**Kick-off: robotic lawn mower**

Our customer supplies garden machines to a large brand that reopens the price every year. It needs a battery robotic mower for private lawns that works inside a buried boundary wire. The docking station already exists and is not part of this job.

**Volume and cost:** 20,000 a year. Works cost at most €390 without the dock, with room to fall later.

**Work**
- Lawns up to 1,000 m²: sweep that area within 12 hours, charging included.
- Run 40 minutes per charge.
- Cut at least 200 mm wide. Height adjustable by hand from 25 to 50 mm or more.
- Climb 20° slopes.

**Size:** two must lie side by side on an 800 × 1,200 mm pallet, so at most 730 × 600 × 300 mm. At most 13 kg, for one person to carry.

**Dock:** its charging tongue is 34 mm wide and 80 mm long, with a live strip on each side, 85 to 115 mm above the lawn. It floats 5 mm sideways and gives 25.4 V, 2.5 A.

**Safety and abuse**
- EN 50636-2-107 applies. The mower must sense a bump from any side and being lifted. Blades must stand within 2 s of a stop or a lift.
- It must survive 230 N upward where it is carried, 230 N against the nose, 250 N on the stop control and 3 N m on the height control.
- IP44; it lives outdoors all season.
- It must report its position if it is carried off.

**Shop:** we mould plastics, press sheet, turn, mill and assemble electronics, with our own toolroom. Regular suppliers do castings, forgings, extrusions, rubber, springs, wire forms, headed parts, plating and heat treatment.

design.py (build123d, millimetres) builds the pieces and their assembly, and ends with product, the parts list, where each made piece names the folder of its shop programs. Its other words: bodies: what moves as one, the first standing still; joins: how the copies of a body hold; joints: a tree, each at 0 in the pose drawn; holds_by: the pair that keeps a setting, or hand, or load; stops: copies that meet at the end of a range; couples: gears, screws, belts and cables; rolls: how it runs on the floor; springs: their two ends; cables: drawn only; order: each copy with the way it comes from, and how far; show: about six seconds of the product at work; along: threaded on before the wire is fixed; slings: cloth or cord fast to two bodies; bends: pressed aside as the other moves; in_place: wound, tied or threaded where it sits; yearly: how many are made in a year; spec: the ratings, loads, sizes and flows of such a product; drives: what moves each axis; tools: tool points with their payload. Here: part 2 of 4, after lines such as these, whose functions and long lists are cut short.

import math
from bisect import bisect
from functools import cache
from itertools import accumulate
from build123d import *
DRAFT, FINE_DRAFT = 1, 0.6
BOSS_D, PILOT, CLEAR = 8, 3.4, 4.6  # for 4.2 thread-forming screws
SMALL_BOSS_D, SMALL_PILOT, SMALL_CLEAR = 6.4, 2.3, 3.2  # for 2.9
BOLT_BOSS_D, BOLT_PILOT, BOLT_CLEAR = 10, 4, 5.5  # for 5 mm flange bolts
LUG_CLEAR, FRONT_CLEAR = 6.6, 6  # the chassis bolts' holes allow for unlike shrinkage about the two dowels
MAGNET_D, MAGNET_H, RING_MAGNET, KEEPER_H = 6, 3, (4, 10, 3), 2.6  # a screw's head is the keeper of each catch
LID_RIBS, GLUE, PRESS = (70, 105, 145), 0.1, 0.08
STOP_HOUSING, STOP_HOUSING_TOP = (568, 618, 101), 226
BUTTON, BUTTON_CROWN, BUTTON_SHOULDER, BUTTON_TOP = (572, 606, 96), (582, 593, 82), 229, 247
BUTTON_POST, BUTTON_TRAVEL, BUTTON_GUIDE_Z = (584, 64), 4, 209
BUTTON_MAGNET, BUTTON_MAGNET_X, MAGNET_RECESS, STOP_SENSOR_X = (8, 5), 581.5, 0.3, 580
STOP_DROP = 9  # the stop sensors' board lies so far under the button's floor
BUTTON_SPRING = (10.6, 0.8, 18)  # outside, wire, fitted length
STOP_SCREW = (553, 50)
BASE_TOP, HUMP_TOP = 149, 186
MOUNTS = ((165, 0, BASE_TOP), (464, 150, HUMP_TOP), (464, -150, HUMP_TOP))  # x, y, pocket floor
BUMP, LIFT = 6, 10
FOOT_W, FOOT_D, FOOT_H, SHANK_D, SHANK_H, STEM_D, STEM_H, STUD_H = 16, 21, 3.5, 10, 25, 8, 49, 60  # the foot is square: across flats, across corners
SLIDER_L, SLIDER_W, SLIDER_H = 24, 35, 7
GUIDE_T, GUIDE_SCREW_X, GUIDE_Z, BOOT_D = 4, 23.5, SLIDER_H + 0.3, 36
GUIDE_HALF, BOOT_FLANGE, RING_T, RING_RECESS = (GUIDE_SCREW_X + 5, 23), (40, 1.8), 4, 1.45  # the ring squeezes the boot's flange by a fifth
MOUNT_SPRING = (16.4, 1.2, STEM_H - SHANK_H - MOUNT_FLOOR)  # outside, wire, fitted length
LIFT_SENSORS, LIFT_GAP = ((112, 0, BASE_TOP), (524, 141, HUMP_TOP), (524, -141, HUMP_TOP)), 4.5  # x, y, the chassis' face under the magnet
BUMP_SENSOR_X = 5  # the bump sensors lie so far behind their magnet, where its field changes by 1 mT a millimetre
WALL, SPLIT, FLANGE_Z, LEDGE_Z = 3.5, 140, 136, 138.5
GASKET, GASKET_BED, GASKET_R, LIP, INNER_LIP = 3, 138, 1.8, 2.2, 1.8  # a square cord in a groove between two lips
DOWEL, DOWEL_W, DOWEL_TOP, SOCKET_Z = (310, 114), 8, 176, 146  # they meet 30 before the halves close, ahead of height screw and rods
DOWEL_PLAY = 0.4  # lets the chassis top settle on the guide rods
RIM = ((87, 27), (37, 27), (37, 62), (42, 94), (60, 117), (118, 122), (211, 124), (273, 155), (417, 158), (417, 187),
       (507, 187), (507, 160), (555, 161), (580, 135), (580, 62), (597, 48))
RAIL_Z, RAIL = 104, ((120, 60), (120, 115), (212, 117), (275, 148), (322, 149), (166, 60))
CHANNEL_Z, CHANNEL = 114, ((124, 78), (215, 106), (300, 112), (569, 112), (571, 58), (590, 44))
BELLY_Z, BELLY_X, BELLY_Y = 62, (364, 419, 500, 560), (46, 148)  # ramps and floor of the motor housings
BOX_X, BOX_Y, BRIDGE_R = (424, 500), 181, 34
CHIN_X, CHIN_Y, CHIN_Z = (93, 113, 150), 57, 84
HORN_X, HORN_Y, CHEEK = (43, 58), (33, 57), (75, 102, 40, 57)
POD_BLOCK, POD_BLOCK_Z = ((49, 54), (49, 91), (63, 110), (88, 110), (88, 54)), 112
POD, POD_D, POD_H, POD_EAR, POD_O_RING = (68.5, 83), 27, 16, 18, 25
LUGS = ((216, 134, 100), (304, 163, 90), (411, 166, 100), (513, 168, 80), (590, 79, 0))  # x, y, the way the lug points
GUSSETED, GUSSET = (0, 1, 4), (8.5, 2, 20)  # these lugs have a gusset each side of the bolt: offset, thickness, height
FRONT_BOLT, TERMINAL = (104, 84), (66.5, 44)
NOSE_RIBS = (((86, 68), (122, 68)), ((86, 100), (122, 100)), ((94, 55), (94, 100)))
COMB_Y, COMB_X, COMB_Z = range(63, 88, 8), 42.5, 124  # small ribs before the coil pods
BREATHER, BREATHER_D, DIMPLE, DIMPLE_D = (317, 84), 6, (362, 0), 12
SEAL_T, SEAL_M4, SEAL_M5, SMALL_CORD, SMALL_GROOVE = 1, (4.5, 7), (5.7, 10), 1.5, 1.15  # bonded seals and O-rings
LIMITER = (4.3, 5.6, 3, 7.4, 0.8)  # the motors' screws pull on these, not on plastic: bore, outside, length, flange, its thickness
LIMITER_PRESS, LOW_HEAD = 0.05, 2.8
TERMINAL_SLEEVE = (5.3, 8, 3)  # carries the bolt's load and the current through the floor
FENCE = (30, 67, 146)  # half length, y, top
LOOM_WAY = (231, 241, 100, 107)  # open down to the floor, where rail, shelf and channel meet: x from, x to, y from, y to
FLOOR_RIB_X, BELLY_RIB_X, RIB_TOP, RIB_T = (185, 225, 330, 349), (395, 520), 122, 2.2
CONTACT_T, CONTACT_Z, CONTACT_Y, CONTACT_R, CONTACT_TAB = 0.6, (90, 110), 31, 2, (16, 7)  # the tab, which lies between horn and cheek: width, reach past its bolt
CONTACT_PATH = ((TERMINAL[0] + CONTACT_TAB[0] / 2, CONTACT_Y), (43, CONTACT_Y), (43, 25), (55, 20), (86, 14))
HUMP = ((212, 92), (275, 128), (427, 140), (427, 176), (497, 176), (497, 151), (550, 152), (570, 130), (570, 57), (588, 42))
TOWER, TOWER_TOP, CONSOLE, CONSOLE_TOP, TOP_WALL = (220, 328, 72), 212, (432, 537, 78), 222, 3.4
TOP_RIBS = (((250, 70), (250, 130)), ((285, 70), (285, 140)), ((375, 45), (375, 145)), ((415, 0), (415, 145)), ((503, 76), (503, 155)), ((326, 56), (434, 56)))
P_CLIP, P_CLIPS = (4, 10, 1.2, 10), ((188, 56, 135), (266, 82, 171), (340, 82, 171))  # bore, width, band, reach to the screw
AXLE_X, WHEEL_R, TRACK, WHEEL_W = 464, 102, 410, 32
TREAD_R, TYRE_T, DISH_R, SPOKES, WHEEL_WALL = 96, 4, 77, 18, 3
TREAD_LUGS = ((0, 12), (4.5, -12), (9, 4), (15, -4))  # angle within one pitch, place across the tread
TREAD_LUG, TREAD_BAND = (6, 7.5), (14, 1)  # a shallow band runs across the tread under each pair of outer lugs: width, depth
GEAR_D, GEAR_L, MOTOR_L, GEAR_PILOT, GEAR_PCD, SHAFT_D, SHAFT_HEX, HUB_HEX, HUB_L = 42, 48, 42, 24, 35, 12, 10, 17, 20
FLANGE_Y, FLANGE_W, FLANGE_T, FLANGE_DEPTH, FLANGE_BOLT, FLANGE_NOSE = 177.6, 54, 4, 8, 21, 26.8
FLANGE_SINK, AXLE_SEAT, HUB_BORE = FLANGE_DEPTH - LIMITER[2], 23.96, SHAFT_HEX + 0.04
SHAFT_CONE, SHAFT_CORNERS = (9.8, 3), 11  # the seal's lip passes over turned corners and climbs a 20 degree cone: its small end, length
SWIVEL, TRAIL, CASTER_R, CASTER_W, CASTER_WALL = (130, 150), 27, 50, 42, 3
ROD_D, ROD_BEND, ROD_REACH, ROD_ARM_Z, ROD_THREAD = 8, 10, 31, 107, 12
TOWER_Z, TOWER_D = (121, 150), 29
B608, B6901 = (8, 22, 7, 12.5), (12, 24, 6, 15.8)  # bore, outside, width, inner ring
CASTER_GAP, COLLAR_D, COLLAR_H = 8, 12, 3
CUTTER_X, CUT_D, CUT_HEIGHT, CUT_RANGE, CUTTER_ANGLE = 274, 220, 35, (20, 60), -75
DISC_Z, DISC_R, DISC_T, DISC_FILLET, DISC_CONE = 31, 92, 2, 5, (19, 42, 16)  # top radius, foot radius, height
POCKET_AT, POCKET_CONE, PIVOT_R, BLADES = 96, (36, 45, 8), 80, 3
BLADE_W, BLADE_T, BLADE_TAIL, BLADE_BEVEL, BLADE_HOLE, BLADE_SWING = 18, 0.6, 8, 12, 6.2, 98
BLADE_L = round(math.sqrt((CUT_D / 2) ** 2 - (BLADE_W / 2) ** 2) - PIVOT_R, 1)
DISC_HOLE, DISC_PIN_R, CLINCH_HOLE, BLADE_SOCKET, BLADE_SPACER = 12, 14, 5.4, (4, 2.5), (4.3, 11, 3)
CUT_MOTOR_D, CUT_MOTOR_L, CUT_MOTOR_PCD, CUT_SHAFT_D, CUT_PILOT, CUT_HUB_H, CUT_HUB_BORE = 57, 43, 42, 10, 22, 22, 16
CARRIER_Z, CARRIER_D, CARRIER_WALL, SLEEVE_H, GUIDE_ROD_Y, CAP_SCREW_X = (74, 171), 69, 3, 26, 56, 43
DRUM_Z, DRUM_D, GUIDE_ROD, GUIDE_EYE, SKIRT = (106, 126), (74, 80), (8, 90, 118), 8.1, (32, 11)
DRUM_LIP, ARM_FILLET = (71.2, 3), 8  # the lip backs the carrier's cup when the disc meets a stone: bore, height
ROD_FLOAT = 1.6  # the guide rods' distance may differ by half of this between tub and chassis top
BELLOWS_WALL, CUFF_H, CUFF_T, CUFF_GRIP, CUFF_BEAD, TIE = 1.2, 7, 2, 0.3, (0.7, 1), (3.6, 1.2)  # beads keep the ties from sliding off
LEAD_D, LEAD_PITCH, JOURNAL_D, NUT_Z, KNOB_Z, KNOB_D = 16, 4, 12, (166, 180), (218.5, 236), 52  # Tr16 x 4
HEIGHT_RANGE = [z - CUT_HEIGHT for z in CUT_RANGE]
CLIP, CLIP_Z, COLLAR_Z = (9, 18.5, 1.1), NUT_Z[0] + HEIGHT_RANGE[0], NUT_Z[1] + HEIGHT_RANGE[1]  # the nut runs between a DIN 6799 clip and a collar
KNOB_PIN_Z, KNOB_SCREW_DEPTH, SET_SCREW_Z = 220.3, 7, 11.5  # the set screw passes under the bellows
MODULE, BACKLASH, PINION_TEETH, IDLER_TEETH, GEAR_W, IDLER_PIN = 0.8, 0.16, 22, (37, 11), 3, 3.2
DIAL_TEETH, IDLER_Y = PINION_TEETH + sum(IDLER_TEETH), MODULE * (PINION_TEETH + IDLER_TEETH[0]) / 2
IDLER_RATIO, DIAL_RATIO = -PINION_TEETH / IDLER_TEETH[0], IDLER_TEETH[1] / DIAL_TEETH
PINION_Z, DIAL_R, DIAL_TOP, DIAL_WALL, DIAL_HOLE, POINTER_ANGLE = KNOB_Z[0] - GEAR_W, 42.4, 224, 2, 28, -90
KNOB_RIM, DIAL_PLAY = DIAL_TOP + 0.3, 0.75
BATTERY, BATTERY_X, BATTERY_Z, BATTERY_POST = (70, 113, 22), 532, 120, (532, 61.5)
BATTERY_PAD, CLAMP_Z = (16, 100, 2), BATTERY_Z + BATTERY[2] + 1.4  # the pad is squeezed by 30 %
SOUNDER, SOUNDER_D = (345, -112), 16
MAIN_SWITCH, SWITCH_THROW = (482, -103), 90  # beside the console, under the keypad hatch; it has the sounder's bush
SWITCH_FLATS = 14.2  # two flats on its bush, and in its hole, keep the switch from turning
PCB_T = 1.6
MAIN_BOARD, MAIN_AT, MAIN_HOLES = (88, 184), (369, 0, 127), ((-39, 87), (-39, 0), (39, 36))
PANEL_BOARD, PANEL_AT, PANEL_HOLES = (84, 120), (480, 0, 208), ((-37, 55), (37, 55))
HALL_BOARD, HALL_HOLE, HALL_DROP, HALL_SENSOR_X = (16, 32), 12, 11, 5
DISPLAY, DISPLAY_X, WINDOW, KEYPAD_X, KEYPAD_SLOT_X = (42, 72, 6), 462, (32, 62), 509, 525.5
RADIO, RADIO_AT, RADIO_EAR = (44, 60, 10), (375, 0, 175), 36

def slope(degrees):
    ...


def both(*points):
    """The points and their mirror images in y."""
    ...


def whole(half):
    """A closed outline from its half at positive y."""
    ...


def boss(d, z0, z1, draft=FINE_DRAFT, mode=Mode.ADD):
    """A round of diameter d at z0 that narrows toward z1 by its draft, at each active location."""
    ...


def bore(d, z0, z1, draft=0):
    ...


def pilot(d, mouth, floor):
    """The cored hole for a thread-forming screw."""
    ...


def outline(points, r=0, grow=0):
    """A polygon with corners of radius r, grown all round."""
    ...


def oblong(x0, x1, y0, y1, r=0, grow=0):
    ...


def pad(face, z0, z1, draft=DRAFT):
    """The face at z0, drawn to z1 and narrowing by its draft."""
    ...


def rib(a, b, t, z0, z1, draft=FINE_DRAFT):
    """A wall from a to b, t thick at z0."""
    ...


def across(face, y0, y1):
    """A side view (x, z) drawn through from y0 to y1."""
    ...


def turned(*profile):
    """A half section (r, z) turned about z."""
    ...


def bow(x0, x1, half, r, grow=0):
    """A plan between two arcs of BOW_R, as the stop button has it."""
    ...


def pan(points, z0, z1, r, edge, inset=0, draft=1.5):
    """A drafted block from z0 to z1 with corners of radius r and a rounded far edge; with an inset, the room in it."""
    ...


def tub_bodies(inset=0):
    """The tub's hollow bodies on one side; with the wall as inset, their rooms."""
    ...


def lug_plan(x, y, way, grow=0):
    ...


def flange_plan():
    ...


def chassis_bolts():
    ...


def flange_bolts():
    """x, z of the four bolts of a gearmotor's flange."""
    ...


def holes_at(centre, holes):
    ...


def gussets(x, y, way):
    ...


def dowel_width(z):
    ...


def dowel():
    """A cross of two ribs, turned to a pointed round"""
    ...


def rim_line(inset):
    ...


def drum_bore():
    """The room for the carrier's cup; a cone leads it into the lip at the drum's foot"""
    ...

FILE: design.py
def make_tub():
    lowest = CARRIER_Z[1] - SLEEVE_H + HEIGHT_RANGE[0] - 1
    with BuildPart() as room:
        add(tub_bodies(WALL))
        add(pad(oblong(*LOOM_WAY), CHANNEL_Z + WALL, SPLIT, -DRAFT))
        # Posts, ribs and the cutter's drum stand on the floor
        with Locations(*[p for p in holes_at(MAIN_AT, MAIN_HOLES) if p[1] >= 0]):
            bore(SMALL_BOSS_D, MAIN_AT[2], BELLY_Z, -FINE_DRAFT)
        with Locations((POD[0], POD[1] + POD_EAR), (POD[0], POD[1] - POD_EAR)):
            bore(SMALL_BOSS_D, POD_BLOCK_Z + 10, POD_BLOCK_Z, -FINE_DRAFT)
        with Locations((CUTTER_X, GUIDE_ROD_Y)):
            bore(GUIDE_ROD[0] + 6, lowest, CHANNEL_Z, -FINE_DRAFT)
        with Locations((CUTTER_X, 0)):
            bore(DRUM_D[1], DRUM_Z[1], CHANNEL_Z, -FINE_DRAFT)
        add([rib((BATTERY_X + dx, -5), (BATTERY_X + dx, 42), RIB_T, CHANNEL_Z, BATTERY_Z) for dx in (-20, 20)], mode=Mode.SUBTRACT)
        add([rib((x, -5), (x, 170), RIB_T, RAIL_Z, RIB_TOP) for x in FLOOR_RIB_X], mode=Mode.SUBTRACT)
        add([rib((x, 62), (x, 170), RIB_T + 0.6, BELLY_Z, RIB_TOP - 3) for x in BELLY_RIB_X], mode=Mode.SUBTRACT)
        add(rib((BELLY_RIB_X[0], 66), (BELLY_RIB_X[0], 81), RIB_T + 0.6, BELLY_Z, MAIN_AT[2]), mode=Mode.SUBTRACT)  # the main board's rear corner rests on it
    with BuildPart() as tub:
        add(pad(flange_plan(), SPLIT, FLANGE_Z))
        add(tub_bodies())
        add([pad(lug_plan(*lug, -0.5), FLANGE_Z, FLANGE_Z - 9) - pad(lug_plan(*lug, -2.5), FLANGE_Z, FLANGE_Z - 10, -DRAFT)
             - pad(outline(whole(RIM), 4, -LIP - 7), SPLIT, 100, 0) for lug in LUGS])
        add([gusset for k in GUSSETED for gusset in gussets(*LUGS[k])])
        add([rib(a, b, 2.6, FLANGE_Z + 1, CHANNEL_Z) for a, b in NOSE_RIBS])
        add([rib((COMB_X, y), (POD_BLOCK[0][0] + 2, y), 2, FLANGE_Z + 1, COMB_Z) for y in COMB_Y])
        add(rib((HORN_X[0] + 9, HORN_Y[1] - 1.7), (CHEEK[0] + 5, HORN_Y[1] - 1.7), 3, FLANGE_Z + 1, CHIN_Z + 5))
        # The outrigger of the caster
        (x, y), roots = SWIVEL, ((124, 112), (150, 113), (178, 114), (203, 114))
        add(pad(outline([(x - 12, 118), (roots[-1][0] + 2, 118), (x + 7, y + 11), (x - 12, y)]), SPLIT, FLANGE_Z))
        add([rib(root, SWIVEL, 2.6, FLANGE_Z + 1, TOWER_Z[0] + 1) for root in roots])
        with Locations(SWIVEL):
            boss(TOWER_D, SPLIT, TOWER_Z[0])
            boss(TOWER_D, SPLIT, TOWER_Z[1])
            bore(B608[1] - PRESS, TOWER_Z[0], TOWER_Z[0] + B608[2])
            bore(B608[1] - PRESS, TOWER_Z[1], TOWER_Z[1] - B608[2])
            bore(B608[1] - 2, TOWER_Z[1], TOWER_Z[0], FINE_DRAFT)
        with Locations((CUTTER_X, 0)):
            boss(DRUM_D[1], CHANNEL_Z + 1, DRUM_Z[0])
        add(pad(rim_line(LIP), GASKET_BED, SPLIT + 1, -DRAFT) - pad(rim_line(LIP + GASKET), GASKET_BED, SPLIT + 2), mode=Mode.SUBTRACT)
        add(pad(rim_line(LIP + GASKET + INNER_LIP), LEDGE_Z, SPLIT + 1, -DRAFT), mode=Mode.SUBTRACT)
        with Locations(FRONT_BOLT):
            boss(BOLT_BOSS_D + 1, LEDGE_Z, SPLIT)
        add(room.part, mode=Mode.SUBTRACT)
        with Locations(TERMINAL):
            boss(13, LEDGE_Z - 1, FLANGE_Z + TERMINAL_SLEEVE[2])
        with Locations(DOWEL):
            add(dowel())
        with Locations(BATTERY_POST):
            boss(BOSS_D + 0.6, CHANNEL_Z + 1, CLAMP_Z)
        add(rib((CUTTER_X - FENCE[0], FENCE[1]), (CUTTER_X + FENCE[0], FENCE[1]), 2.8, CHANNEL_Z + 1, FENCE[2]))  # keeps the looms off the carrier
        split(bisect_by=Plane.XZ, keep=Keep.BOTTOM)
        with Locations((CUTTER_X, 0)):
            add(drum_bore(), mode=Mode.SUBTRACT)
        with Locations((CUTTER_X, GUIDE_ROD_Y)):
            bore(GUIDE_ROD[0] - PRESS, GUIDE_ROD[2], lowest)
        with Locations(*[(x, y) for x, y, _ in LUGS]):
            bore(LUG_CLEAR, FLANGE_Z, SPLIT)
        with Locations(FRONT_BOLT):
            bore(FRONT_CLEAR, FLANGE_Z, SPLIT)
        with Locations(TERMINAL):
            bore(TERMINAL_SLEEVE[1] + 0.1, FLANGE_Z, SPLIT)
            bore(TERMINAL_SLEEVE[1] + 3.9, FLANGE_Z, FLANGE_Z + SMALL_GROOVE)  # seat of an O-ring 8 x 1.5
        with Locations(*[p for p in holes_at(MAIN_AT, MAIN_HOLES) if p[1] >= 0]):
            pilot(SMALL_PILOT, MAIN_AT[2], CHANNEL_Z + WALL)
        with Locations(BATTERY_POST):
            pilot(PILOT, CLAMP_Z, CHANNEL_Z + WALL + 1)
        with Locations(POD):
            bore(14, POD_BLOCK_Z, POD_BLOCK_Z + WALL + 1, DRAFT)
            with Locations((0, POD_EAR), (0, -POD_EAR)):
                pilot(SMALL_PILOT, POD_BLOCK_Z, POD_BLOCK_Z + 8)
        with Locations(Location((AXLE_X, BOX_Y, WHEEL_R), (90, 0, 0))):
            bore(FLANGE_NOSE + 0.4, 0, 5, FINE_DRAFT)
        with Locations(*[Location((x, BOX_Y, z), (90, 0, 0)) for x, z in flange_bolts()]):
            bore(BOLT_CLEAR, 0, 5)
        mirror(about=Plane.XZ)
        with Locations(BREATHER):
            bore(BREATHER_D, CHANNEL_Z, CHANNEL_Z + WALL)
        with Locations(DIMPLE):
            bore(DIMPLE_D, CHANNEL_Z, CHANNEL_Z + 0.8, 20)
    return tub.part


def top_bodies(inset=0):
    def block(x0, x1, half):
        return whole([(x0, half), (x1, half)])
    with BuildPart() as bodies:
        add(pad(outline(whole(RIM), 2, -5 - inset), SPLIT + 1 - inset, BASE_TOP - inset, 2))
        add(pan(whole(HUMP), BASE_TOP - 4, HUMP_TOP, 9, 4, inset, 2))
        add(pan(block(*TOWER), HUMP_TOP - 4, TOWER_TOP, 16, 5, inset, 2))
        add(pan(block(*CONSOLE), HUMP_TOP - 4, CONSOLE_TOP, 14, 5, inset, 2))
    return bodies.part


def hall_boards():
    """The Hall boards under the three mounts, the three lift magnets and the stop button: the middle of the top face, and the angle from there to the sensors."""
    sensors = [*[(x + BUMP_SENSOR_X, y, z - HALL_DROP) for x, y, z in MOUNTS], *[(x, y, z - HALL_DROP) for x, y, z in LIFT_SENSORS], (STOP_SENSOR_X, 0, HUMP_TOP - STOP_DROP)]
    return [(*(Vector(p) - Vector(HALL_SENSOR_X, 0).rotate(Axis.Z, turn)), turn) for p, turn in zip(sensors, (180, 0, 0, 180, 90, -90, 0))]


def hall_screws():
    """The stop button's board has the last two, which are shorter."""
    return [tuple(Vector(p) + Vector(0, s * HALL_HOLE).rotate(Axis.Z, turn)) for *p, turn in hall_boards() for s in (1, -1)]


def clip_screws():
    return both(*[(x, y + P_CLIP[3], z) for x, y, z in P_CLIPS])


def dowel_socket(slot):
    """The room for a dowel, with a wide mouth; one is a slot across the mower."""
    width = dowel_width(SOCKET_Z) + DOWEL_PLAY
    with BuildSketch() as mouth_plan:
        SlotOverall(width + slot, width, rotation=90) if slot else Circle(width / 2)
    return pad(mouth_plan.face(), SOCKET_Z, HUMP_TOP - TOP_WALL, FINE_DRAFT) + pad(mouth_plan.face(), SOCKET_Z + 2, SOCKET_Z, -25)


def switch_bush(grow=0):
    """The section of the main switch's M16 bush, with its two flats"""
    with BuildSketch() as sketch:
        Circle(SOUNDER_D / 2 + grow)
        Rectangle(2 * SOUNDER_D, SWITCH_FLATS + 2 * grow, mode=Mode.INTERSECT)
    return sketch.face()


def make_chassis_top():
    """The lid of the sealed chassis"""
    highest = CARRIER_Z[1] + HEIGHT_RANGE[1] + 1
    hanging = (hall_screws()[:-2] + [(*p, PANEL_AT[2] + PCB_T) for p in holes_at(PANEL_AT, PANEL_HOLES)]
               + [(*p, RADIO_AT[2]) for p in holes_at(RADIO_AT, [(0, RADIO_EAR)])])
    with BuildPart() as room:
        add(top_bodies(TOP_WALL))
        with Locations(*both((CUTTER_X, GUIDE_ROD_Y))):
            bore(GUIDE_ROD[0] + 6, highest, TOWER_TOP, -FINE_DRAFT)
        with Locations(*both(STOP_SCREW)):
            bore(BOSS_D, HUMP_TOP - 13, HUMP_TOP, -FINE_DRAFT)
        with Locations(*both(FRONT_BOLT)):
            bore(BOLT_BOSS_D, SPLIT, BASE_TOP, -FINE_DRAFT)
        add([rib((a[0], s * a[1]), (b[0], s * b[1]), RIB_T, HUMP_TOP - 1, HUMP_TOP - 12) for a, b in TOP_RIBS for s in (1, -1)], mode=Mode.SUBTRACT)
    with BuildPart() as top:
        add(pad(flange_plan(), SPLIT, SPLIT + TOP_WALL))
        add(top_bodies())
        with Locations(*chassis_bolts()):
            boss(BOLT_BOSS_D, SPLIT + 1, SPLIT + 16)
        for x, y, z in MOUNTS:
            with Locations((x, y, z)):
                pocket = (-SLIDER_L / 2 - BUMP, SLIDER_L / 2 + BUMP, -SLIDER_W / 2 - 0.2, SLIDER_W / 2 + 0.2)
                add(pad(oblong(*pocket, 4, 2.5), -1, GUIDE_Z) - pad(oblong(*pocket, 1.5), 0, GUIDE_Z + 1, -FINE_DRAFT))
                with Locations((GUIDE_SCREW_X, 0), (-GUIDE_SCREW_X, 0)):
                    boss(SMALL_BOSS_D + 1.2, 0, GUIDE_Z)
                    pilot(SMALL_PILOT, GUIDE_Z, -1.3)
        with Locations(Location((CUTTER_X, 0, 0), POINTER_ANGLE)):  # the journal's boss, the dial's track and its pointer
            boss(JOURNAL_D + 9, TOWER_TOP - 1, PINION_Z)
            add(ring(2 * (DIAL_R - DIAL_WALL - 2.2), 2 * (DIAL_R - DIAL_WALL) - DIAL_PLAY, 3).moved(Pos(0, 0, TOWER_TOP - 1)))
            add(pad(outline([(DIAL_R + 1, 0), (DIAL_R + 12, -2), (DIAL_R + 12, 2)], 0.6), TOWER_TOP - 1, CONSOLE_TOP, FINE_DRAFT))
        with Locations((CUTTER_X, IDLER_Y)):
            boss(IDLER_PIN + 2.4, TOWER_TOP - 1, PINION_Z + 0.2)
            boss(IDLER_PIN, PINION_Z, DIAL_TOP - DIAL_WALL - 0.6, 0.5)
        with Locations(*both(TERMINAL)):
            boss(19, BASE_TOP - 1, BASE_TOP + 3, 2)
        add(room.part, mode=Mode.SUBTRACT)
        with Locations(*hanging):
            boss(SMALL_BOSS_D, 0, 10, -FINE_DRAFT)
        with Locations(*hall_screws()[-2:]):
            boss(SMALL_BOSS_D, 0, STOP_DROP - 1, -FINE_DRAFT)
            pilot(SMALL_PILOT, 0, 6.2)
        with Locations(*clip_screws()):
            boss(BOSS_D, 0, 12, -FINE_DRAFT)
            pilot(PILOT, 0, 11.4)
        for (x, y), slot in zip(both(DOWEL), (0, 1.2)):
            with Locations((x, y)):
                boss(DOWEL_W + 6.2, SOCKET_Z, HUMP_TOP - 1, -FINE_DRAFT)
                add(dowel_socket(slot), mode=Mode.SUBTRACT)
        with Locations(*both(TERMINAL)):
            bore(13, BASE_TOP - TOP_WALL, BASE_TOP - TOP_WALL + 3, 2)
        with Locations(SOUNDER):
            bore(SOUNDER_D + 0.2, HUMP_TOP - TOP_WALL, HUMP_TOP, -FINE_DRAFT)
        with Locations(MAIN_SWITCH):
            add(pad(switch_bush(0.1), HUMP_TOP - TOP_WALL, HUMP_TOP, -FINE_DRAFT), mode=Mode.SUBTRACT)
        with Locations((CUTTER_X, 0)):
            bore(JOURNAL_D + 0.25, PINION_Z, TOWER_TOP - TOP_WALL)
            bore(JOURNAL_D + 2.6, TOWER_TOP - TOP_WALL, TOWER_TOP - TOP_WALL + 1.3, 45)
            bore(JOURNAL_D + 3.3, PINION_Z, PINION_Z - 2.6)  # seat of an O-ring 12 x 2
        with Locations(*chassis_bolts()):
            pilot(BOLT_PILOT, SPLIT, SPLIT + 13.5)
        with Locations(*hanging):
            pilot(SMALL_PILOT, 0, 8.8)
        with Locations((CUTTER_X, GUIDE_ROD_Y)):
            bore(GUIDE_ROD[0] + 0.1, highest, TOWER_TOP - TOP_WALL)
            bore(GUIDE_ROD[0] + 1.6, highest, highest + 0.8, 45)
        with BuildSketch(mode=Mode.PRIVATE) as slot:  # the other rod ends in a slot, as it runs in one in the carrier
            with Locations((CUTTER_X, -GUIDE_ROD_Y)):
                SlotCenterToCenter(ROD_FLOAT, GUIDE_ROD[0] + 0.1, rotation=90)
        add([pad(slot.face(), TOWER_TOP - TOP_WALL, highest, -FINE_DRAFT), pad(slot.face(), highest + 0.8, highest, -45)], mode=Mode.SUBTRACT)
        with Locations(*both(STOP_SCREW)):
            pilot(PILOT, HUMP_TOP, HUMP_TOP - 11)
        add([pad(oblong(DISPLAY_X - WINDOW[0] / 2, DISPLAY_X + WINDOW[0] / 2, -WINDOW[1] / 2, WINDOW[1] / 2, 2), CONSOLE_TOP, CONSOLE_TOP - 4),
             pad(oblong(KEYPAD_SLOT_X - 1.5, KEYPAD_SLOT_X + 1.5, -8, 8, 1), CONSOLE_TOP, CONSOLE_TOP - 4)], mode=Mode.SUBTRACT)
    return top.part


def make_coil_pod():
    """A cup that holds a boundary coil low in the nose. Its flange lies on z = 0."""
    with BuildPart() as pod:
        with BuildSketch() as flange:
            Circle(POD_D / 2 + 2)
            SlotCenterToCenter(2 * POD_EAR, 8, rotation=90)
        extrude(amount=-2.5)
        boss(POD_D, 0, -POD_H, 2)
        fillet(pod.edges().group_by(Axis.Z)[0], 3)
        bore(POD_D - 5, 0, 2.5 - POD_H, 2)
        add(ring(POD_O_RING - 0.6, POD_O_RING + 3.6, SMALL_GROOVE).moved(Pos(0, 0, -SMALL_GROOVE)), mode=Mode.SUBTRACT)
        boss(15.4, 2.5 - POD_H, 6.5 - POD_H)
        bore(12 + GLUE, 2.5 - POD_H, 7 - POD_H)
        with Locations((0, POD_EAR), (0, -POD_EAR)):
            bore(SMALL_CLEAR, 0, -2.5)
    return pod.part


def strip(points):
    """The edge of a contact strip whose middle runs through the points."""
    with BuildLine() as middle:
        FilletPolyline(*points, radius=CONTACT_R + CONTACT_T / 2)
    sides = [middle.wire().offset_2d(CONTACT_T / 2, side=side, closed=False) for side in (Side.LEFT, Side.RIGHT)]
    ends = [Edge.make_line(*[min((s @ 0, s @ 1), key=lambda q: (q - Vector(p)).length) for s in sides]) for p in (points[0], points[-1])]
    return Face(Wire([*sides[0].edges(), *sides[1].edges(), *ends]))


@cache
def make_right_contact():
    """A bent strip that the dock's nose spreads; the terminal bolt clamps its foot on a brass sleeve."""
    (x, y), t, (width, reach) = TERMINAL, CONTACT_T, CONTACT_TAB
    with BuildPart() as contact:
        with BuildSketch(Plane.XY.offset(CONTACT_Z[0])):
            add(strip(CONTACT_PATH))
        extrude(amount=CONTACT_Z[1] - CONTACT_Z[0])
        with BuildSketch(Plane.YZ.offset(x - width / 2)):
            add(strip([(CONTACT_Y, CONTACT_Z[1]), (CONTACT_Y, FLANGE_Z - t / 2), (y + reach, FLANGE_Z - t / 2)]))
        extrude(amount=width)
        with Locations(TERMINAL):
            bore(BOLT_CLEAR, FLANGE_Z, FLANGE_Z - 1)
    return contact.part


def make_left_contact():
    return mirror(make_right_contact(), Plane.XZ)


def make_battery_clamp():
    """Holds the pack down and keeps it from sliding"""
    half = BATTERY[0] / 2 + 0.3
    with BuildPart() as clamp:
        with BuildSketch():
            RectangleRounded(18, 2 * BATTERY_POST[1] + 12, 6)
            RectangleRounded(2 * half + 5, 50, 1)
        extrude(amount=2.5)
        add([rib((s * (half + 1.1), -23), (s * (half + 1.1), 23), 2.2, 0, -10) for s in (1, -1)])
        add([rib((s * 6.5, -55), (s * 6.5, 55), 1.8, 2.5, 7) for s in (1, -1)])
        with Locations(*both((0, BATTERY_POST[1]))):
            bore(CLEAR, 0, 2.5)
    return clamp.part


# ======================================================================== Stop button

def make_stop_housing():
    (x0, x1, half), floor = STOP_HOUSING, HUMP_TOP + 3
    with BuildPart() as housing:
        add(pad(bow(x0, x1, half, 8, 0.4), HUMP_TOP, STOP_HOUSING_TOP, FINE_DRAFT))
        fillet(housing.edges().group_by(Axis.Z)[-1], 1.2)
        add(pad(oblong(STOP_SCREW[0] - 7, x0 + 2, -STOP_SCREW[1] - 10, STOP_SCREW[1] + 10, 5), HUMP_TOP, floor))
        add([rib((STOP_SCREW[0] - 4, y + side), (x0 - 1.4, y + side), 2.2, floor, floor + 8) for _, y in both(STOP_SCREW) for side in (7, -7)])
        with BuildPart(mode=Mode.SUBTRACT):
            add(pad(bow(*BUTTON, 5, 0.9), STOP_HOUSING_TOP, floor, FINE_DRAFT))
            with Locations(*both(BUTTON_POST)):
                bore(17, BUTTON_GUIDE_Z + 3, floor, -FINE_DRAFT)
        with BuildPart(mode=Mode.SUBTRACT):  # the ribbed hollow under the rear ledge
            add(pad(bow(BUTTON[1] + 3.2, x1 - 2.2, half - 4, 1.5), HUMP_TOP, STOP_HOUSING_TOP - 3, FINE_DRAFT))
            add([rib((x0, y), (x1 + 5, y), 2.2, STOP_HOUSING_TOP, HUMP_TOP) for y in range(-80, 81, 16)], mode=Mode.SUBTRACT)
        with Locations(*both(BUTTON_POST)):
            bore(12.6, HUMP_TOP, BUTTON_GUIDE_Z, FINE_DRAFT)
            bore(BOSS_D + 0.2, BUTTON_GUIDE_Z, BUTTON_GUIDE_Z + 3)
        with Locations(*both(STOP_SCREW)):
            bore(CLEAR, HUMP_TOP, floor)
        with Locations((BUTTON_MAGNET_X, 0)):  # lets the magnet through and the rain out
            bore(BUTTON_MAGNET[0] + 6, HUMP_TOP, floor, -FINE_DRAFT)
    return housing.part


def button_body(inset=0):
    with BuildPart() as body:
        add(pad(bow(*BUTTON, 5, 0.2 - inset), BUTTON_GUIDE_Z + 7 - inset, BUTTON_SHOULDER - inset / 3))
        loft([body.faces().sort_by(Axis.Z)[-1], bow(*BUTTON_CROWN, 4, -inset * 0.6).moved(Pos(0, 0, BUTTON_TOP - inset))])
    return body.part


def make_stop_button():
    seat, magnet, (d, height) = BUTTON_GUIDE_Z + 3 + BUTTON_SPRING[2], HUMP_TOP + BUTTON_TRAVEL, BUTTON_MAGNET
    with BuildPart() as room:
        add(button_body(2.4))
        # Guide posts, spring seats and the magnet's post
        add([rib((560, y), (610, y), 2, BUTTON_TOP, seat) for _, y in both(BUTTON_POST)], mode=Mode.SUBTRACT)
        with Locations(*both(BUTTON_POST)):
            bore(BOSS_D - 0.4, BUTTON_GUIDE_Z, BUTTON_TOP, -FINE_DRAFT)
        with Locations((BUTTON_MAGNET_X, 0)):
            bore(d + 2.6, magnet, BUTTON_TOP, -FINE_DRAFT)
    with BuildPart() as button:
        add(button_body())
        add(room.part, mode=Mode.SUBTRACT)
        with Locations(*both(BUTTON_POST)):
            boss(BOSS_D - 0.4, BUTTON_GUIDE_Z, BUTTON_SHOULDER, -FINE_DRAFT)
            pilot(PILOT, BUTTON_GUIDE_Z, BUTTON_TOP - 5)
        with Locations((BUTTON_MAGNET_X, 0)):
            boss(d + 2.6, magnet, BUTTON_SHOULDER, -FINE_DRAFT)
            bore(d + GLUE, magnet, magnet + MAGNET_RECESS + height)
        add(Solid.make_cone(d / 2 - 0.3, d / 2 - 0.9, BUTTON_TOP - magnet, Plane((BUTTON_MAGNET_X, 0, magnet)))
            & (button_body(2.4) + pad(bow(*BUTTON, 5, -3), magnet, BUTTON_SHOULDER - 5, 0)), mode=Mode.SUBTRACT)
    return button.part


# ======================================================================== Floating mounts. z = 0 is the pocket's floor.

def coil(outside_d, wire, length):
    with BuildPart() as spring:
        boss(outside_d, 0, length, 0)
        bore(outside_d - 2 * wire, 0, length)
    return spring.part

def make_mount_spring():
    return coil(*MOUNT_SPRING)


def make_button_spring():
    return coil(*BUTTON_SPRING)


def make_mount_slider():
    """Slides fore and aft in its pocket; the shaft slides across in it."""
    with BuildPart() as slider:
        add(pad(oblong(-SLIDER_L / 2, SLIDER_L / 2, -SLIDER_W / 2, SLIDER_W / 2, 2), 0, SLIDER_H, FINE_DRAFT))
        with BuildSketch():
            RectangleRounded(FOOT_W + 0.9, FOOT_W + 2 * BUMP + 1.2, 2)
        extrude(amount=FOOT_H + 0.3, taper=DRAFT, mode=Mode.SUBTRACT)
        with BuildSketch(Plane.XY.offset(FOOT_H)):
            SlotCenterToCenter(2 * BUMP - 0.7, SHANK_D + 0.7, rotation=90)
        extrude(amount=SLIDER_H, taper=-FINE_DRAFT, mode=Mode.SUBTRACT)
    return slider.part


def guide_plate(t):
    x, y = GUIDE_HALF
    with BuildPart() as plate:
        add(pad(oblong(-x, x, -y, y, 12), 0, t))
        with Locations((GUIDE_SCREW_X, 0), (-GUIDE_SCREW_X, 0)):
            bore(SMALL_CLEAR, 0, t)
    return plate.part


def make_mount_guide():
    reach = BUMP + SHANK_D / 2 + 0.5
    with BuildPart() as guide:
        add(guide_plate(GUIDE_T))
        boss(BOOT_D - 4.8, GUIDE_T, GUIDE_T + 2, 0)
        bore(BOOT_D - 7.6, GUIDE_T + 2, GUIDE_T, DRAFT)
        add(pad(oblong(-reach, reach, -reach, reach, SHANK_D / 2), 0, GUIDE_T, -DRAFT), mode=Mode.SUBTRACT)
    return guide.part


def make_boot_ring():
    """The guide's two screws draw it down on the boot's flange. z = 0 is the guide's face."""
    with BuildPart() as part:
        add(guide_plate(RING_T))
        bore(BOOT_D + 0.3, 0, RING_T)
        bore(BOOT_FLANGE[0] + 0.6, 0, RING_RECESS)
    return part.part


def make_centring_boot():
    """Clamped by its flange, it grips the shaft and centres it with about 3 N/mm at 40 Shore A. z = 0 is the guide's face."""
    r, hub, (flange, t) = BOOT_D / 2, SHANK_D / 2, BOOT_FLANGE
    with BuildPart() as boot:
        add(turned((r - 2.4, 0), (flange / 2, 0), (flange / 2, t), (r, t), (r, 6), (r - 3, 9), (r - 5.5, 9), (hub + 2, 4.5), (hub + 2, 9), (hub - 0.1, 9), (hub - 0.1, 2.5),
                   (hub + 2.5, 2.5), (r - 5, 7.2), (r - 3.7, 7.2), (r - 2.4, 5.7)))
    return boot.part


def mount_shaft_profile(stud_r=3, neck_r=2.675):
    """The M6 thread is rolled up from the size of its neck."""
    seat, depth = (MAGNET_D + GLUE) / 2, MAGNET_H + MAGNET_RECESS  # the foot slides on the chassis, and its magnet stays clear
    return [(0, depth), (seat, depth), (seat, 0), (FOOT_W / 2 - 0.4, 0), (FOOT_D / 2, 0.6), (FOOT_D / 2, FOOT_H - 0.4),
            (FOOT_D / 2 - 0.4, FOOT_H), (SHANK_D / 2, FOOT_H), (SHANK_D / 2, SHANK_H), (STEM_D / 2, SHANK_H), (STEM_D / 2, STEM_H - 0.3), (STEM_D / 2 - 0.3, STEM_H),
            (neck_r, STEM_H), (neck_r, STEM_H + 1.3), (stud_r, STEM_H + 1.6), (stud_r, STUD_H - 0.5), (stud_r - 0.5, STUD_H), (0, STUD_H)]


def make_mount_shaft():
    """The slider's slot holds the square foot against turning while the lock nut is run on, to 4 N m, or taken off."""
    with BuildPart() as shaft:
        add(turned(*mount_shaft_profile()))
        with BuildSketch():
            Rectangle(FOOT_W, FOOT_W)
        extrude(amount=STUD_H, mode=Mode.INTERSECT)
    return shaft.part


# ======================================================================== Drive wheels. Local z points outward along the axle.

def make_motor_flange(seat=AXLE_SEAT, seat_draft=0):
    """Carries the gearmotor, a 6901 bearing and a 12 x 22 lip seal. z = 0 lies on the tub's wall, and leans with its draft"""
    half, nose = FLANGE_W / 2, 10.5
    with BuildPart() as flange:
        add([pad(oblong(-half, half, -half, half, 5), -FLANGE_T / 2, z) for z in (1, -FLANGE_T)])
        with GridLocations(2 * FLANGE_BOLT, 2 * FLANGE_BOLT, 2, 2):
            boss(BOLT_BOSS_D, -1, -15)
        boss(B6901[1] + 6, -1, -FLANGE_DEPTH)
        with PolarLocations(GEAR_PCD / 2, 4):
            boss(11, -1, -FLANGE_DEPTH)
        split(bisect_by=Plane.XY.rotated((FINE_DRAFT, 0, 0)), keep=Keep.BOTTOM)
        boss(FLANGE_NOSE, -1, nose)
        with Locations(Rot(FINE_DRAFT, 0, 0)):
            add(turned((22.8, 1), (22.9, -1.55), (25.3, -1.55), (25.4, 1)), mode=Mode.SUBTRACT)  # groove of an O-ring 46 x 2
        bore(seat, -FLANGE_DEPTH, 0, seat_draft)
        bore(GEAR_PILOT + 0.2, -FLANGE_DEPTH, -B6901[2])
        bore(20, 0, 3)
        bore(22, nose, 3)
        bore(23, nose, nose - 1.5, 20)  # leads the seal in
        with PolarLocations(GEAR_PCD / 2, 4):
            bore(LIMITER[3] + 0.4, 1, -FLANGE_SINK, DRAFT)
            bore(LIMITER[1] - LIMITER_PRESS, -4, -FLANGE_DEPTH)
        with GridLocations(2 * FLANGE_BOLT, 2 * FLANGE_BOLT, 2, 2):
            pilot(BOLT_PILOT, 1, -13.5)
    return flange.part


def hexagon(across_flats, z0, z1, draft=0):
    with BuildSketch() as plan:
        RegularPolygon(across_flats / 2, 6, major_radius=False)
    return pad(plan.face(), z0, z1, draft)


def shaft_cone(z):
    """The cone between the seal's track and the hexagon; it starts at z."""
    return turned((0, z), (SHAFT_D / 2, z), (SHAFT_CONE[0] / 2, z + SHAFT_CONE[1]), (0, z + SHAFT_CONE[1]))


def make_wheel_hub(flats=HUB_BORE, draft=0):
    """Spreads the shaft's torque into the plastic wheel. Its hexagon is broached, and its mouth seats on the shaft's cone"""
    with BuildPart() as hub:
        boss(26, 2.8, 0, DRAFT)
        add(hexagon(HUB_HEX, 2.8, HUB_L, FINE_DRAFT))
        add([hexagon(flats, HUB_L / 2, end, -draft) for end in (0, HUB_L)], mode=Mode.SUBTRACT)
        add(shaft_cone(0), mode=Mode.SUBTRACT)
    return hub.part


@cache
def make_wheel():
    half, rim, w = WHEEL_W / 2, TREAD_R - TYRE_T, WHEEL_WALL
    web, face, floor = 3 - half, half - 3, HUB_L - half
    with BuildPart() as wheel:
        add(turned((0, web), (DISH_R - 0.5, web), (DISH_R, face - w), (rim - w - 0.3, face - w), (rim - w + 0.2, -half), (rim + 0.3, -half), (rim, face),
                   (DISH_R, face), (DISH_R - 0.1, half), (DISH_R - w, half), (DISH_R - w - 0.5, web + w), (13.4, web + w), (13, floor + w), (0, floor + w)))
        with PolarLocations(0, SPOKES):
            add(rib((12, 0), (DISH_R - 2, 0), 2.4, web + 1, face) - across(outline([(5, floor + w), (14, floor + w), (60, face + 1), (5, face + 1)]), -5, 5))
        with PolarLocations(0, SPOKES, 180 / SPOKES):
            add(rib((DISH_R - 2, 0), (rim - 1, 0), 2, face - 1, web + 1))
        add(hexagon(HUB_HEX - PRESS, web, floor, FINE_DRAFT), mode=Mode.SUBTRACT)
        bore(SHAFT_CORNERS + 0.3, floor, floor + w)
    return wheel.part


def tread_lugs():
    """Angle and place across the tread of every lug."""
    return [(k * 360 / SPOKES + angle, z) for k in range(SPOKES) for angle, z in TREAD_LUGS]


def make_tyre():
    half, rim, (length, width) = WHEEL_W / 2, TREAD_R - TYRE_T, TREAD_LUG
    with BuildPart() as tyre:
        add(turned((rim + 0.3, -half), (TREAD_R, -half), (TREAD_R, half - 1), (TREAD_R - 1, half), (DISH_R - 0.1, half), (DISH_R, half - 3), (rim, half - 3)))
        band, depth = TREAD_BAND
        with PolarLocations(0, SPOKES, TREAD_LUGS[1][0] / 2):
            add(pad(oblong(TREAD_R - depth, WHEEL_R, -band / 2, band / 2), -half, half, 0), mode=Mode.SUBTRACT)
        lug = pad(oblong(-width / 2, width / 2, -length / 2, length / 2), TREAD_R - depth - 0.5, WHEEL_R - 0.02, 7).moved(Rot(0, 90, 0))
        with Locations(*[Location((0, 0, z), angle) for angle, z in tread_lugs()]):
            add(lug)
    return tyre.part


# ======================================================================== Casters

def make_caster_half():
    """Two are welded face to face on z = 0; each holds a 608 bearing."""
    r, half, w, seat = CASTER_R, CASTER_W / 2, CASTER_WALL, (B608[1] - PRESS) / 2
    with BuildPart() as part:
        with BuildSketch(Plane.XZ) as section:
            with BuildLine():
                ThreePointArc((r, 0), (r - 0.7, half / 2), (r - 2.4, half - 1))
                Polyline((r - 2.4, half - 1), (20, half), (19, half - 1), (18, half), (seat + 0.5, half), (seat + 0.2, CASTER_GAP / 2 + B608[2]),
                         (seat + 0.05, CASTER_GAP / 2 + B608[2] - 0.3), (seat, CASTER_GAP / 2 + 2.8), (seat, CASTER_GAP / 2),
                         (seat - 1.5, CASTER_GAP / 2), (seat - 1.6, 0), (seat + w - 0.3, 0),
                         (seat + w + 0.1, half - w - 0.5), (r - 2 - w, half - 1 - w))
                ThreePointArc((r - 2 - w, half - 1 - w), (r - w - 0.7, half / 2 - 1), (r - w, 0))
                Line((r - w, 0), (r, 0))
            make_face()
            fillet(section.vertices().sort_by_distance((r - 2.4, half - 1))[0], 6)
            fillet(section.vertices().sort_by_distance((r - 2 - w, half - 1 - w))[0], 3)
        revolve(axis=Axis.Z)
        with PolarLocations(0, 6):
            add(rib((seat + 2, 0), (r, 0), 2, half - 2.5, 0) & turned((0, 0), (r - 1.5, 0), (r - 2.6, half - 7), (r - 5, half - 2), (0, half - 2)))
        # Half a tongue and half a groove round the hub locate the halves on each other
        add(Solid.revolve(oblong(seat - 0.2, seat + 1.2, -1, 0).moved(Rot(0, 0, 10) * Plane.XZ.location), 160, Axis.Z))
        add(Solid.revolve(oblong(seat - 0.3, seat + 1.3, 0, 1.2).moved(Rot(0, 0, 188) * Plane.XZ.location), 164, Axis.Z), mode=Mode.SUBTRACT)
    return part.part


def stem_path():
    """From the top of the swivel, over the wheel, down its side and through its hub."""
    return [(0, 0, TOWER_Z[1] + 12), (0, 0, ROD_ARM_Z), (0, -ROD_REACH, ROD_ARM_Z), (TRAIL, -ROD_REACH, CASTER_R), (TRAIL, CASTER_W / 2 + 1.5, CASTER_R)]


def make_caster_stem():
    with BuildPart() as stem:
        with BuildLine() as path:
            FilletPolyline(*stem_path(), radius=ROD_BEND)
        with BuildSketch(Plane.XY.offset(stem_path()[0][2])):
            Circle(ROD_D / 2)
        sweep(path=path.wire())
    return stem.part


def collar_profile():
    r, hole = COLLAR_D / 2, ROD_D / 2 + 0.05
    return [(hole + 0.3, 0), (r - 0.3, 0), (r, 0.3), (r, COLLAR_H - 0.3), (r - 0.3, COLLAR_H), (hole + 0.3, COLLAR_H), (hole, COLLAR_H - 0.3), (hole, 0.3)]


def make_stem_collar():
    """Welded on the stem as a bearing's shoulder, which the nut pulls against"""
    with BuildPart() as collar:
        add(turned(*collar_profile()))
    return collar.part


# ======================================================================== Cutter. z is the height above the lawn, but for disc, blade and hub.

def disc_form(lift=0):
    """All that lies under the disc's lower face, or under its upper face if lifted by its thickness."""
    def mound(top, foot, height):
        shift = lift * math.tan(math.atan2(height, foot - top) / 2)
        with BuildPart() as form:
            with BuildSketch(Plane.XZ) as section:
                Polygon((0, -10), (foot + 4, -10), (foot + 4, lift), (foot + shift, lift), (top + shift, height + lift), (0, height + lift), align=None)
                fillet(section.vertices().sort_by_distance((top + shift, height + lift))[0], DISC_FILLET + lift)
                fillet(section.vertices().sort_by_distance((foot + shift, lift))[0], DISC_FILLET + DISC_T - lift)
            revolve(axis=Axis.Z)
        return form.part
    with BuildPart() as form:
        boss(2 * (POCKET_AT + POCKET_CONE[1] + 10), -12, lift, 0)
        add(mound(*DISC_CONE))
        with PolarLocations(POCKET_AT, BLADES):
            add(mound(*POCKET_CONE))
    return form.part


def disc_holes():
    """x, y, diameter, height of the underside"""
    pivots = [(PIVOT_R * math.cos(a), PIVOT_R * math.sin(a), CLINCH_HOLE, POCKET_CONE[2]) for a in (k * math.tau / BLADES for k in range(BLADES))]
    return [(0, 0, DISC_HOLE + 0.1, DISC_CONE[2]), *[(x, y, 3.1, DISC_CONE[2]) for x, y in both((0, DISC_PIN_R))], *pivots]


def make_cutter_disc():
    with BuildPart() as disc:
        add(disc_form(DISC_T))
        add(disc_form(), mode=Mode.SUBTRACT)
        boss(2 * DISC_R, -1, 30, 0, Mode.INTERSECT)
        for x, y, d, z in disc_holes():
            with Locations((x, y, z)):
                bore(d, -1, DISC_T + 1)
    return disc.part


def blade_plan():
    half = BLADE_W / 2
    return [(-BLADE_TAIL, 4 - half), (4 - BLADE_TAIL, -half), (BLADE_L, -half), (BLADE_L, half), (4 - BLADE_TAIL, half), (-BLADE_TAIL, half - 4)]


def make_blade():
    """Both long edges cut, so the cutter may run either way."""
    half, land = BLADE_W / 2, BLADE_T / slope(BLADE_BEVEL)
    with BuildPart() as blade:
        extrude(outline(blade_plan()), BLADE_T)
        with BuildSketch(Plane.YZ):
            Polygon((-half, 0), (half, 0), (half - land, BLADE_T), (land - half, BLADE_T), align=None)
        extrude(amount=BLADE_L + 1, both=True, mode=Mode.INTERSECT)
        bore(BLADE_HOLE, 0, BLADE_T)
    return blade.part


def blade_screw_profile(thread_r=2, neck_r=1.775):
    """z = 0 is the head's face, which carries the blade; the shoulder clamps the spacer and leaves the blade free."""
    shoulder = DISC_Z + POCKET_CONE[2] - BLADE_SPACER[2] - CUT_HEIGHT
    return [(0, -3.5), (4.6, -3.5), (5.5, -2.6), (5.5, 0), (3, 0), (3, shoulder), (neck_r, shoulder), (neck_r, shoulder + 0.9), (thread_r, shoulder + 1.1),
            (thread_r, shoulder + 7.1), (thread_r - 0.4, shoulder + 7.5), (0, shoulder + 7.5)]


def make_blade_screw():
    with BuildPart() as screw:
        add(turned(*blade_screw_profile()))
        add(hexagon(BLADE_SOCKET[0], -3.5, BLADE_SOCKET[1] - 3.5), mode=Mode.SUBTRACT)
    return screw.part


def cutter_hub_profile():
    """From the bore at the top, round the outside, to the pilot that centres the disc. z = 0 lies on the disc."""
    return [(11.5, CUT_HUB_H), (12, CUT_HUB_H - 0.5), (12, 5), (17.5, 5), (18, 4.5), (18, 0), (DISC_HOLE / 2, 0), (DISC_HOLE / 2, -0.7), (DISC_HOLE / 2 - 0.3, -1)]


def make_cutter_hub():
    floor = CUT_HUB_H - CUT_HUB_BORE
    with BuildPart() as hub:
        add(turned((CUT_SHAFT_D / 2 + 0.01, floor), (CUT_SHAFT_D / 2 + 0.01, CUT_HUB_H - 0.5), (CUT_SHAFT_D / 2 + 0.5, CUT_HUB_H), *cutter_hub_profile(), (3.3, -1), (3.3, floor)))
        with Locations(*both((0, DISC_PIN_R))):
            bore(3, 0, 5)
        with Locations(Location((0, 0, SET_SCREW_Z), (0, 90, 0))):
            bore(4, 0, 13)
    return hub.part


def lead_notch():
    """The cutter motor's lead leaves the carrier here."""
    return rib((10, -10), (32, -32), 9, CARRIER_Z[1] - 20, CARRIER_Z[1] + 1, -DRAFT)


def make_motor_carrier(eye_d=GUIDE_EYE, eye_draft=0):
    """A cup for the cutter motor that slides on two rods. One eye is reamed, and keeps it from rocking"""
    (z0, z1), r, w = CARRIER_Z, CARRIER_D / 2, CARRIER_WALL
    with BuildPart() as carrier:
        boss(CARRIER_D, z0, z1, -0.5)
        fillet(carrier.edges().group_by(Axis.Z)[0], 3)
        with BuildSketch(Plane.XY.offset(z1)):
            Circle(r + 4)
            SlotCenterToCenter(2 * GUIDE_ROD_Y, 17, rotation=90)
            fillet(vertices().filter_by(lambda v: r < abs(v.Y) < r + 4), ARM_FILLET)
            SlotCenterToCenter(2 * CAP_SCREW_X, 11)
        extrude(amount=-w, taper=DRAFT)
        add([rib((0, -GUIDE_ROD_Y), (0, GUIDE_ROD_Y), 2.6, z1, z1 - SLEEVE_H + 2), rib((-CAP_SCREW_X, 0), (CAP_SCREW_X, 0), 2.2, z1, z1 - 12)])
        with Locations(*both((0, GUIDE_ROD_Y))):
            boss(GUIDE_ROD[0] + 6.5, z1, z1 - SLEEVE_H)
        with BuildSketch(mode=Mode.PRIVATE) as slot:  # the other is a slot, so that the rods' distance may stray
            with Locations((0, -GUIDE_ROD_Y)):
                SlotCenterToCenter(1, GUIDE_ROD[0] + 0.2, rotation=90)
        for end in (z1, z1 - SLEEVE_H):
            add(pad(slot.face(), z1 - SLEEVE_H / 2, end, -0.5), mode=Mode.SUBTRACT)
            with Locations((0, GUIDE_ROD_Y)):
                bore(eye_d, z1 - SLEEVE_H / 2, end, -eye_draft)
        with Locations((CAP_SCREW_X, 0), (-CAP_SCREW_X, 0)):
            boss(BOSS_D + 0.4, z1, z1 - 14)
            pilot(PILOT, z1, z1 - 12)
        bore(CARRIER_D - 2 * w, z0 + w, z1, -0.5)
        add(lead_notch(), mode=Mode.SUBTRACT)
        boss(SKIRT[0], z0, z0 - SKIRT[1])  # a skirt round the hub keeps grass off the shaft, and takes the bellows
        bore(SKIRT[0] - 5, z0 - SKIRT[1], z0, FINE_DRAFT)
        bore(CUT_PILOT + 0.2, z0, z0 + w)
        bore(CUT_PILOT + 3.9, z0 + w - SMALL_GROOVE, z0 + w)  # seat of an O-ring 22 x 1.5
        with PolarLocations(CUT_MOTOR_PCD / 2, 4, 45):
            bore(LIMITER[1] - LIMITER_PRESS, z0, z0 + w)
    return carrier.part


def make_carrier_cap(hole=LEAD_D, draft=0):
    """The nut of the height screw, with windows that let the motor's heat out"""
    z = CARRIER_Z[1]
    with BuildPart() as cap:
        with BuildSketch(Plane.XY.offset(z)):
            Circle(CARRIER_D / 2 + 4)
            SlotCenterToCenter(2 * CAP_SCREW_X, 11)
            with PolarLocations(24, 4, 45):
                Circle(8, mode=Mode.SUBTRACT)
        extrude(amount=3)
        boss(LEAD_D + 6, z + 1, NUT_Z[0])
        boss(LEAD_D + 6, z + 1, NUT_Z[1])
        with PolarLocations(0, 4):
            add(rib((10, 0), (CARRIER_D / 2 - 2.4, 0), 2, z + 1, NUT_Z[0] + 1))  # the ribs' ends centre it in the cup
        bore(hole, *NUT_Z, draft)
        with Locations((CAP_SCREW_X, 0), (-CAP_SCREW_X, 0)):
            bore(CLEAR, z, z + 3)
    return cap.part


def height_screw_profile():
    """From the clip's end to the knob's."""
    r, spigot, groove = LEAD_D / 2, CLIP[0] / 2 + 1, CLIP_Z - CLIP[2] - 0.05
    relief, collar, top = COLLAR_Z - 1.5 * LEAD_PITCH, TOWER_TOP - TOP_WALL - 0.2, KNOB_Z[1] - 2.5
    return [(spigot - 0.3, CLIP_Z - 3), (spigot, CLIP_Z - 2.7), (spigot, groove), (CLIP[0] / 2, groove), (CLIP[0] / 2, CLIP_Z), (spigot, CLIP_Z),
            (r, CLIP_Z + r - spigot), (r, relief), (r - 2.6, relief), (r - 2.6, COLLAR_Z), (r + 2, COLLAR_Z), (r + 2, collar),
            (JOURNAL_D / 2, collar), (JOURNAL_D / 2, top - 0.8), (JOURNAL_D / 2 - 0.5, top)]


def make_height_screw():
    """Both stops lie on the screw, so that a hand's torque jams only screw and nut"""
    profile = height_screw_profile()
    foot, top = profile[0][1], profile[-1][1]
    with BuildPart() as screw:
        add(turned((0, foot), *profile, (0, top)))
        bore(4, top, top - KNOB_SCREW_DEPTH)
        bore(3.3, top, top - KNOB_SCREW_DEPTH - 2)
        with Locations(Location((0, 0, KNOB_PIN_Z), (0, 90, 0))):
            bore(3.1, -10, 10)
    return screw.part


def make_height_knob():
    """A fluted cap; the cross pin, shut in its slot, turns the screw, and two notches turn the dial's pinion"""
    (z0, z1), r = KNOB_Z, KNOB_D / 2
    with BuildSketch() as grip:
        Circle(r)
        with PolarLocations(r + 6, 8, 22.5):
            Circle(9, mode=Mode.SUBTRACT)
        fillet(grip.vertices(), 4)
    hollow = offset(grip.face(), -2.4).face()
    with BuildPart() as knob:
        add(pad(grip.face(), KNOB_RIM, z1))
        add(pad(hollow, KNOB_RIM, z1 - 2.5), mode=Mode.SUBTRACT)
        boss(JOURNAL_D + 5, z0, z1 - 1, -FINE_DRAFT)
        add(rib((-12, 0), (12, 0), 7.6, z1 - 1, z0))
        bore(JOURNAL_D + 0.3, z0, z1 - 2.5, FINE_DRAFT)
        add(rib((-10.3, 0), (10.3, 0), 3.3, z0, z1 - 2.5), mode=Mode.SUBTRACT)
        bore(4.5, z1 - 3, z1)
        add(rib((0, -10), (0, 10), 3.2, z0, z0 + 2.8), mode=Mode.SUBTRACT)
    return knob.part


def gear(teeth, thicker, tip, root, turn=0):
    """An involute wheel of 20 degrees with a tooth at the angle turn. tip and root are in modules from the pitch circle."""
    pitch_r, pressure = MODULE * teeth / 2, math.radians(20)
    base, low, high = pitch_r * math.cos(pressure), pitch_r - root * MODULE, pitch_r + tip * MODULE

    def flank(r, centre, side):
        roll = math.acos(min(base / r, 1))
        half = (math.pi * MODULE / 2 + thicker) / (2 * pitch_r) + math.tan(pressure) - pressure - math.tan(roll) + roll
        return Vector(r, 0).rotate(Axis.Z, centre + side * math.degrees(half))

    foot, step, edges = max(base, low), 360 / teeth, []
    for centre in (turn + k * step for k in range(teeth)):
        for side in (-1, 1):
            edges.append(Edge.make_three_point_arc(*[flank(r, centre, side) for r in (foot, (foot + high) / 2, high)]))
            if foot > low:
                edges.append(Edge.make_line(flank(low, centre, side), flank(foot, centre, side)))
        edges += [Edge.make_line(flank(high, centre, -1), flank(high, centre, 1)), Edge.make_line(flank(low, centre, 1), flank(low, centre + step, -1))]
    return Face(Wire(edges))


def make_dial_pinion():
    """Rides on the height screw; two keys reach into the knob"""
    with BuildPart() as pinion:
        add(pad(gear(PINION_TEETH, -BACKLASH / 2, 1, 1.25, 90), PINION_Z, KNOB_Z[0], 0))
        add(rib((0, -7.6), (0, 7.6), 3, KNOB_Z[0] - 1, KNOB_Z[0] + 2.5, 0))
        bore(JOURNAL_D + 0.15, PINION_Z, KNOB_Z[0] + 2.5)
    return pinion.part


def make_dial_idler():
    """The pinion turns its wheel, and its small end turns the dial"""
    with BuildPart() as idler:
        add(pad(gear(IDLER_TEETH[0], -BACKLASH / 2, 1, 1.25, 90), PINION_Z + 0.2, KNOB_Z[0] - 0.1, 0))
        add(pad(gear(IDLER_TEETH[1], -BACKLASH / 2, 1, 1.25, 90), KNOB_Z[0] - 0.1, DIAL_TOP - DIAL_WALL - 0.3, 0))
        bore(IDLER_PIN + 0.15, PINION_Z, DIAL_TOP)
    return idler.part


def make_height_dial():
    """Covers the gears and carries a tick for each millimetre of height, longer at each fifth and tenth"""
    under, teeth_z = DIAL_TOP - DIAL_WALL, KNOB_Z[0] + 0.5
    with BuildPart() as dial:
        boss(2 * DIAL_R, TOWER_TOP, DIAL_TOP, FINE_DRAFT)
        bore(2 * (DIAL_R - DIAL_WALL), TOWER_TOP, under, FINE_DRAFT)
        boss(MODULE * (DIAL_TEETH + 2.5) + 3.2, under, teeth_z)
        add(pad(gear(DIAL_TEETH, BACKLASH / 2, 1.25, 0.6, 90), teeth_z, under, 0), mode=Mode.SUBTRACT)
        bore(DIAL_HOLE, under, DIAL_TOP)
        for height in range(CUT_RANGE[0], CUT_RANGE[1] + 1):
            length = 12 if height % 10 == 0 else 8 if height % 5 == 0 else 4
            with Locations(Rot(0, 0, POINTER_ANGLE + (height - CUT_HEIGHT) * 360 / LEAD_PITCH * IDLER_RATIO * DIAL_RATIO)):
                add(rib((DIAL_R - 1.5 - length, 0), (DIAL_R - 1.5, 0), 1, DIAL_TOP, DIAL_TOP - 0.4, 0), mode=Mode.SUBTRACT)
    return dial.part


def cuffs():
    """The bellows' seats on the drum and on the carrier's skirt: radius of the seat, lower edge."""
    return (DRUM_D[1] / 2 - 0.1, DRUM_Z[0]), (SKIRT[0] / 2 - 0.1, CARRIER_Z[0] - SKIRT[1])


def make_bellows():
    """A rolling bellows that closes the drum round the carrier and its screws; its fold deepens as the carrier rises"""
    ((top_r, top_z), (low_r, low_z)), w = cuffs(), BELLOWS_WALL
    floor, inside, (proud, bead_h) = low_z + CUFF_H - w, top_r - CUFF_GRIP, CUFF_BEAD
    low_seat, top_seat, rim_z = low_r + CUFF_T, top_r + CUFF_T, top_z + CUFF_H - w - bead_h
    fold_r = floor - low_z
    fold = inside + w - 0.3 - fold_r
    with BuildPart() as bellows:
        with BuildSketch(Plane.XZ):
            with BuildLine():
                Polyline((fold - fold_r + w, floor), (fold - fold_r + w, floor + w), (low_r - CUFF_GRIP, floor + w), (low_r - CUFF_GRIP, low_z),
                         (low_seat + proud, low_z), (low_seat + proud, low_z + bead_h), (low_seat, low_z + bead_h), (low_seat, floor), (fold - fold_r, floor))
                Polyline((fold + fold_r, floor), (inside + w, top_z - 2), (top_seat + proud, top_z), (top_seat + proud, top_z + bead_h), (top_seat, top_z + bead_h),
                         (top_seat, rim_z), (top_seat + proud, rim_z), (top_seat + proud, top_z + CUFF_H), (inside, top_z + CUFF_H), (inside, top_z), (fold + fold_r - w, floor))
                for r in (fold_r, fold_r - w):
                    ThreePointArc((fold - r, floor), (fold, floor - r), (fold + r, floor))
            make_face()
        revolve(axis=Axis.Z)
    return bellows.part


# ======================================================================== Boards

def board(size, holes):
    with BuildPart() as bare:
        with BuildSketch():
            RectangleRounded(*size, 2)
            with Locations(*both(*holes)):
                Circle(SMALL_CLEAR / 2, mode=Mode.SUBTRACT)
        extrude(amount=PCB_T)
    return bare.part


def make_main_board():
    return board(MAIN_BOARD, MAIN_HOLES)


def make_display_board():
    return board(PANEL_BOARD, PANEL_HOLES)


def make_hall_board():
    return board(HALL_BOARD, [(0, HALL_HOLE)])


# ======================================================================== Bought parts

def ring(bore_d, outside_d, height):
    with BuildPart() as part:
        boss(outside_d, 0, height, 0)
        bore(bore_d, 0, height)
    return part.part


def pin(d, length, lead=0.3):
    with BuildPart() as part:
        boss(d, 0, length, 0)
        chamfer(part.edges().filter_by(GeomType.CIRCLE), lead)
    return part.part


def shank(d, length, point):
    return turned((0, 0), (d / 2, 0), (d / 2, point - length), (0.4 if point > 1 else d / 2 - point, -length), (0, -length))


def tapping_screw(d, length):
    head, height = 0.95 * d, 0.83 * d
    with BuildPart() as screw:
        add([shank(d, length, 0.8 * d), turned((0, 0), (head, 0), (head, 0.58 * height), (0.65 * head, height), (0, height))])
        add([rib(a, b, 0.2 * d, height, 0.4 * height, 0) for a, b in (((-d / 2, 0), (d / 2, 0)), ((0, -d / 2), (0, d / 2)))], mode=Mode.SUBTRACT)
    return screw.part
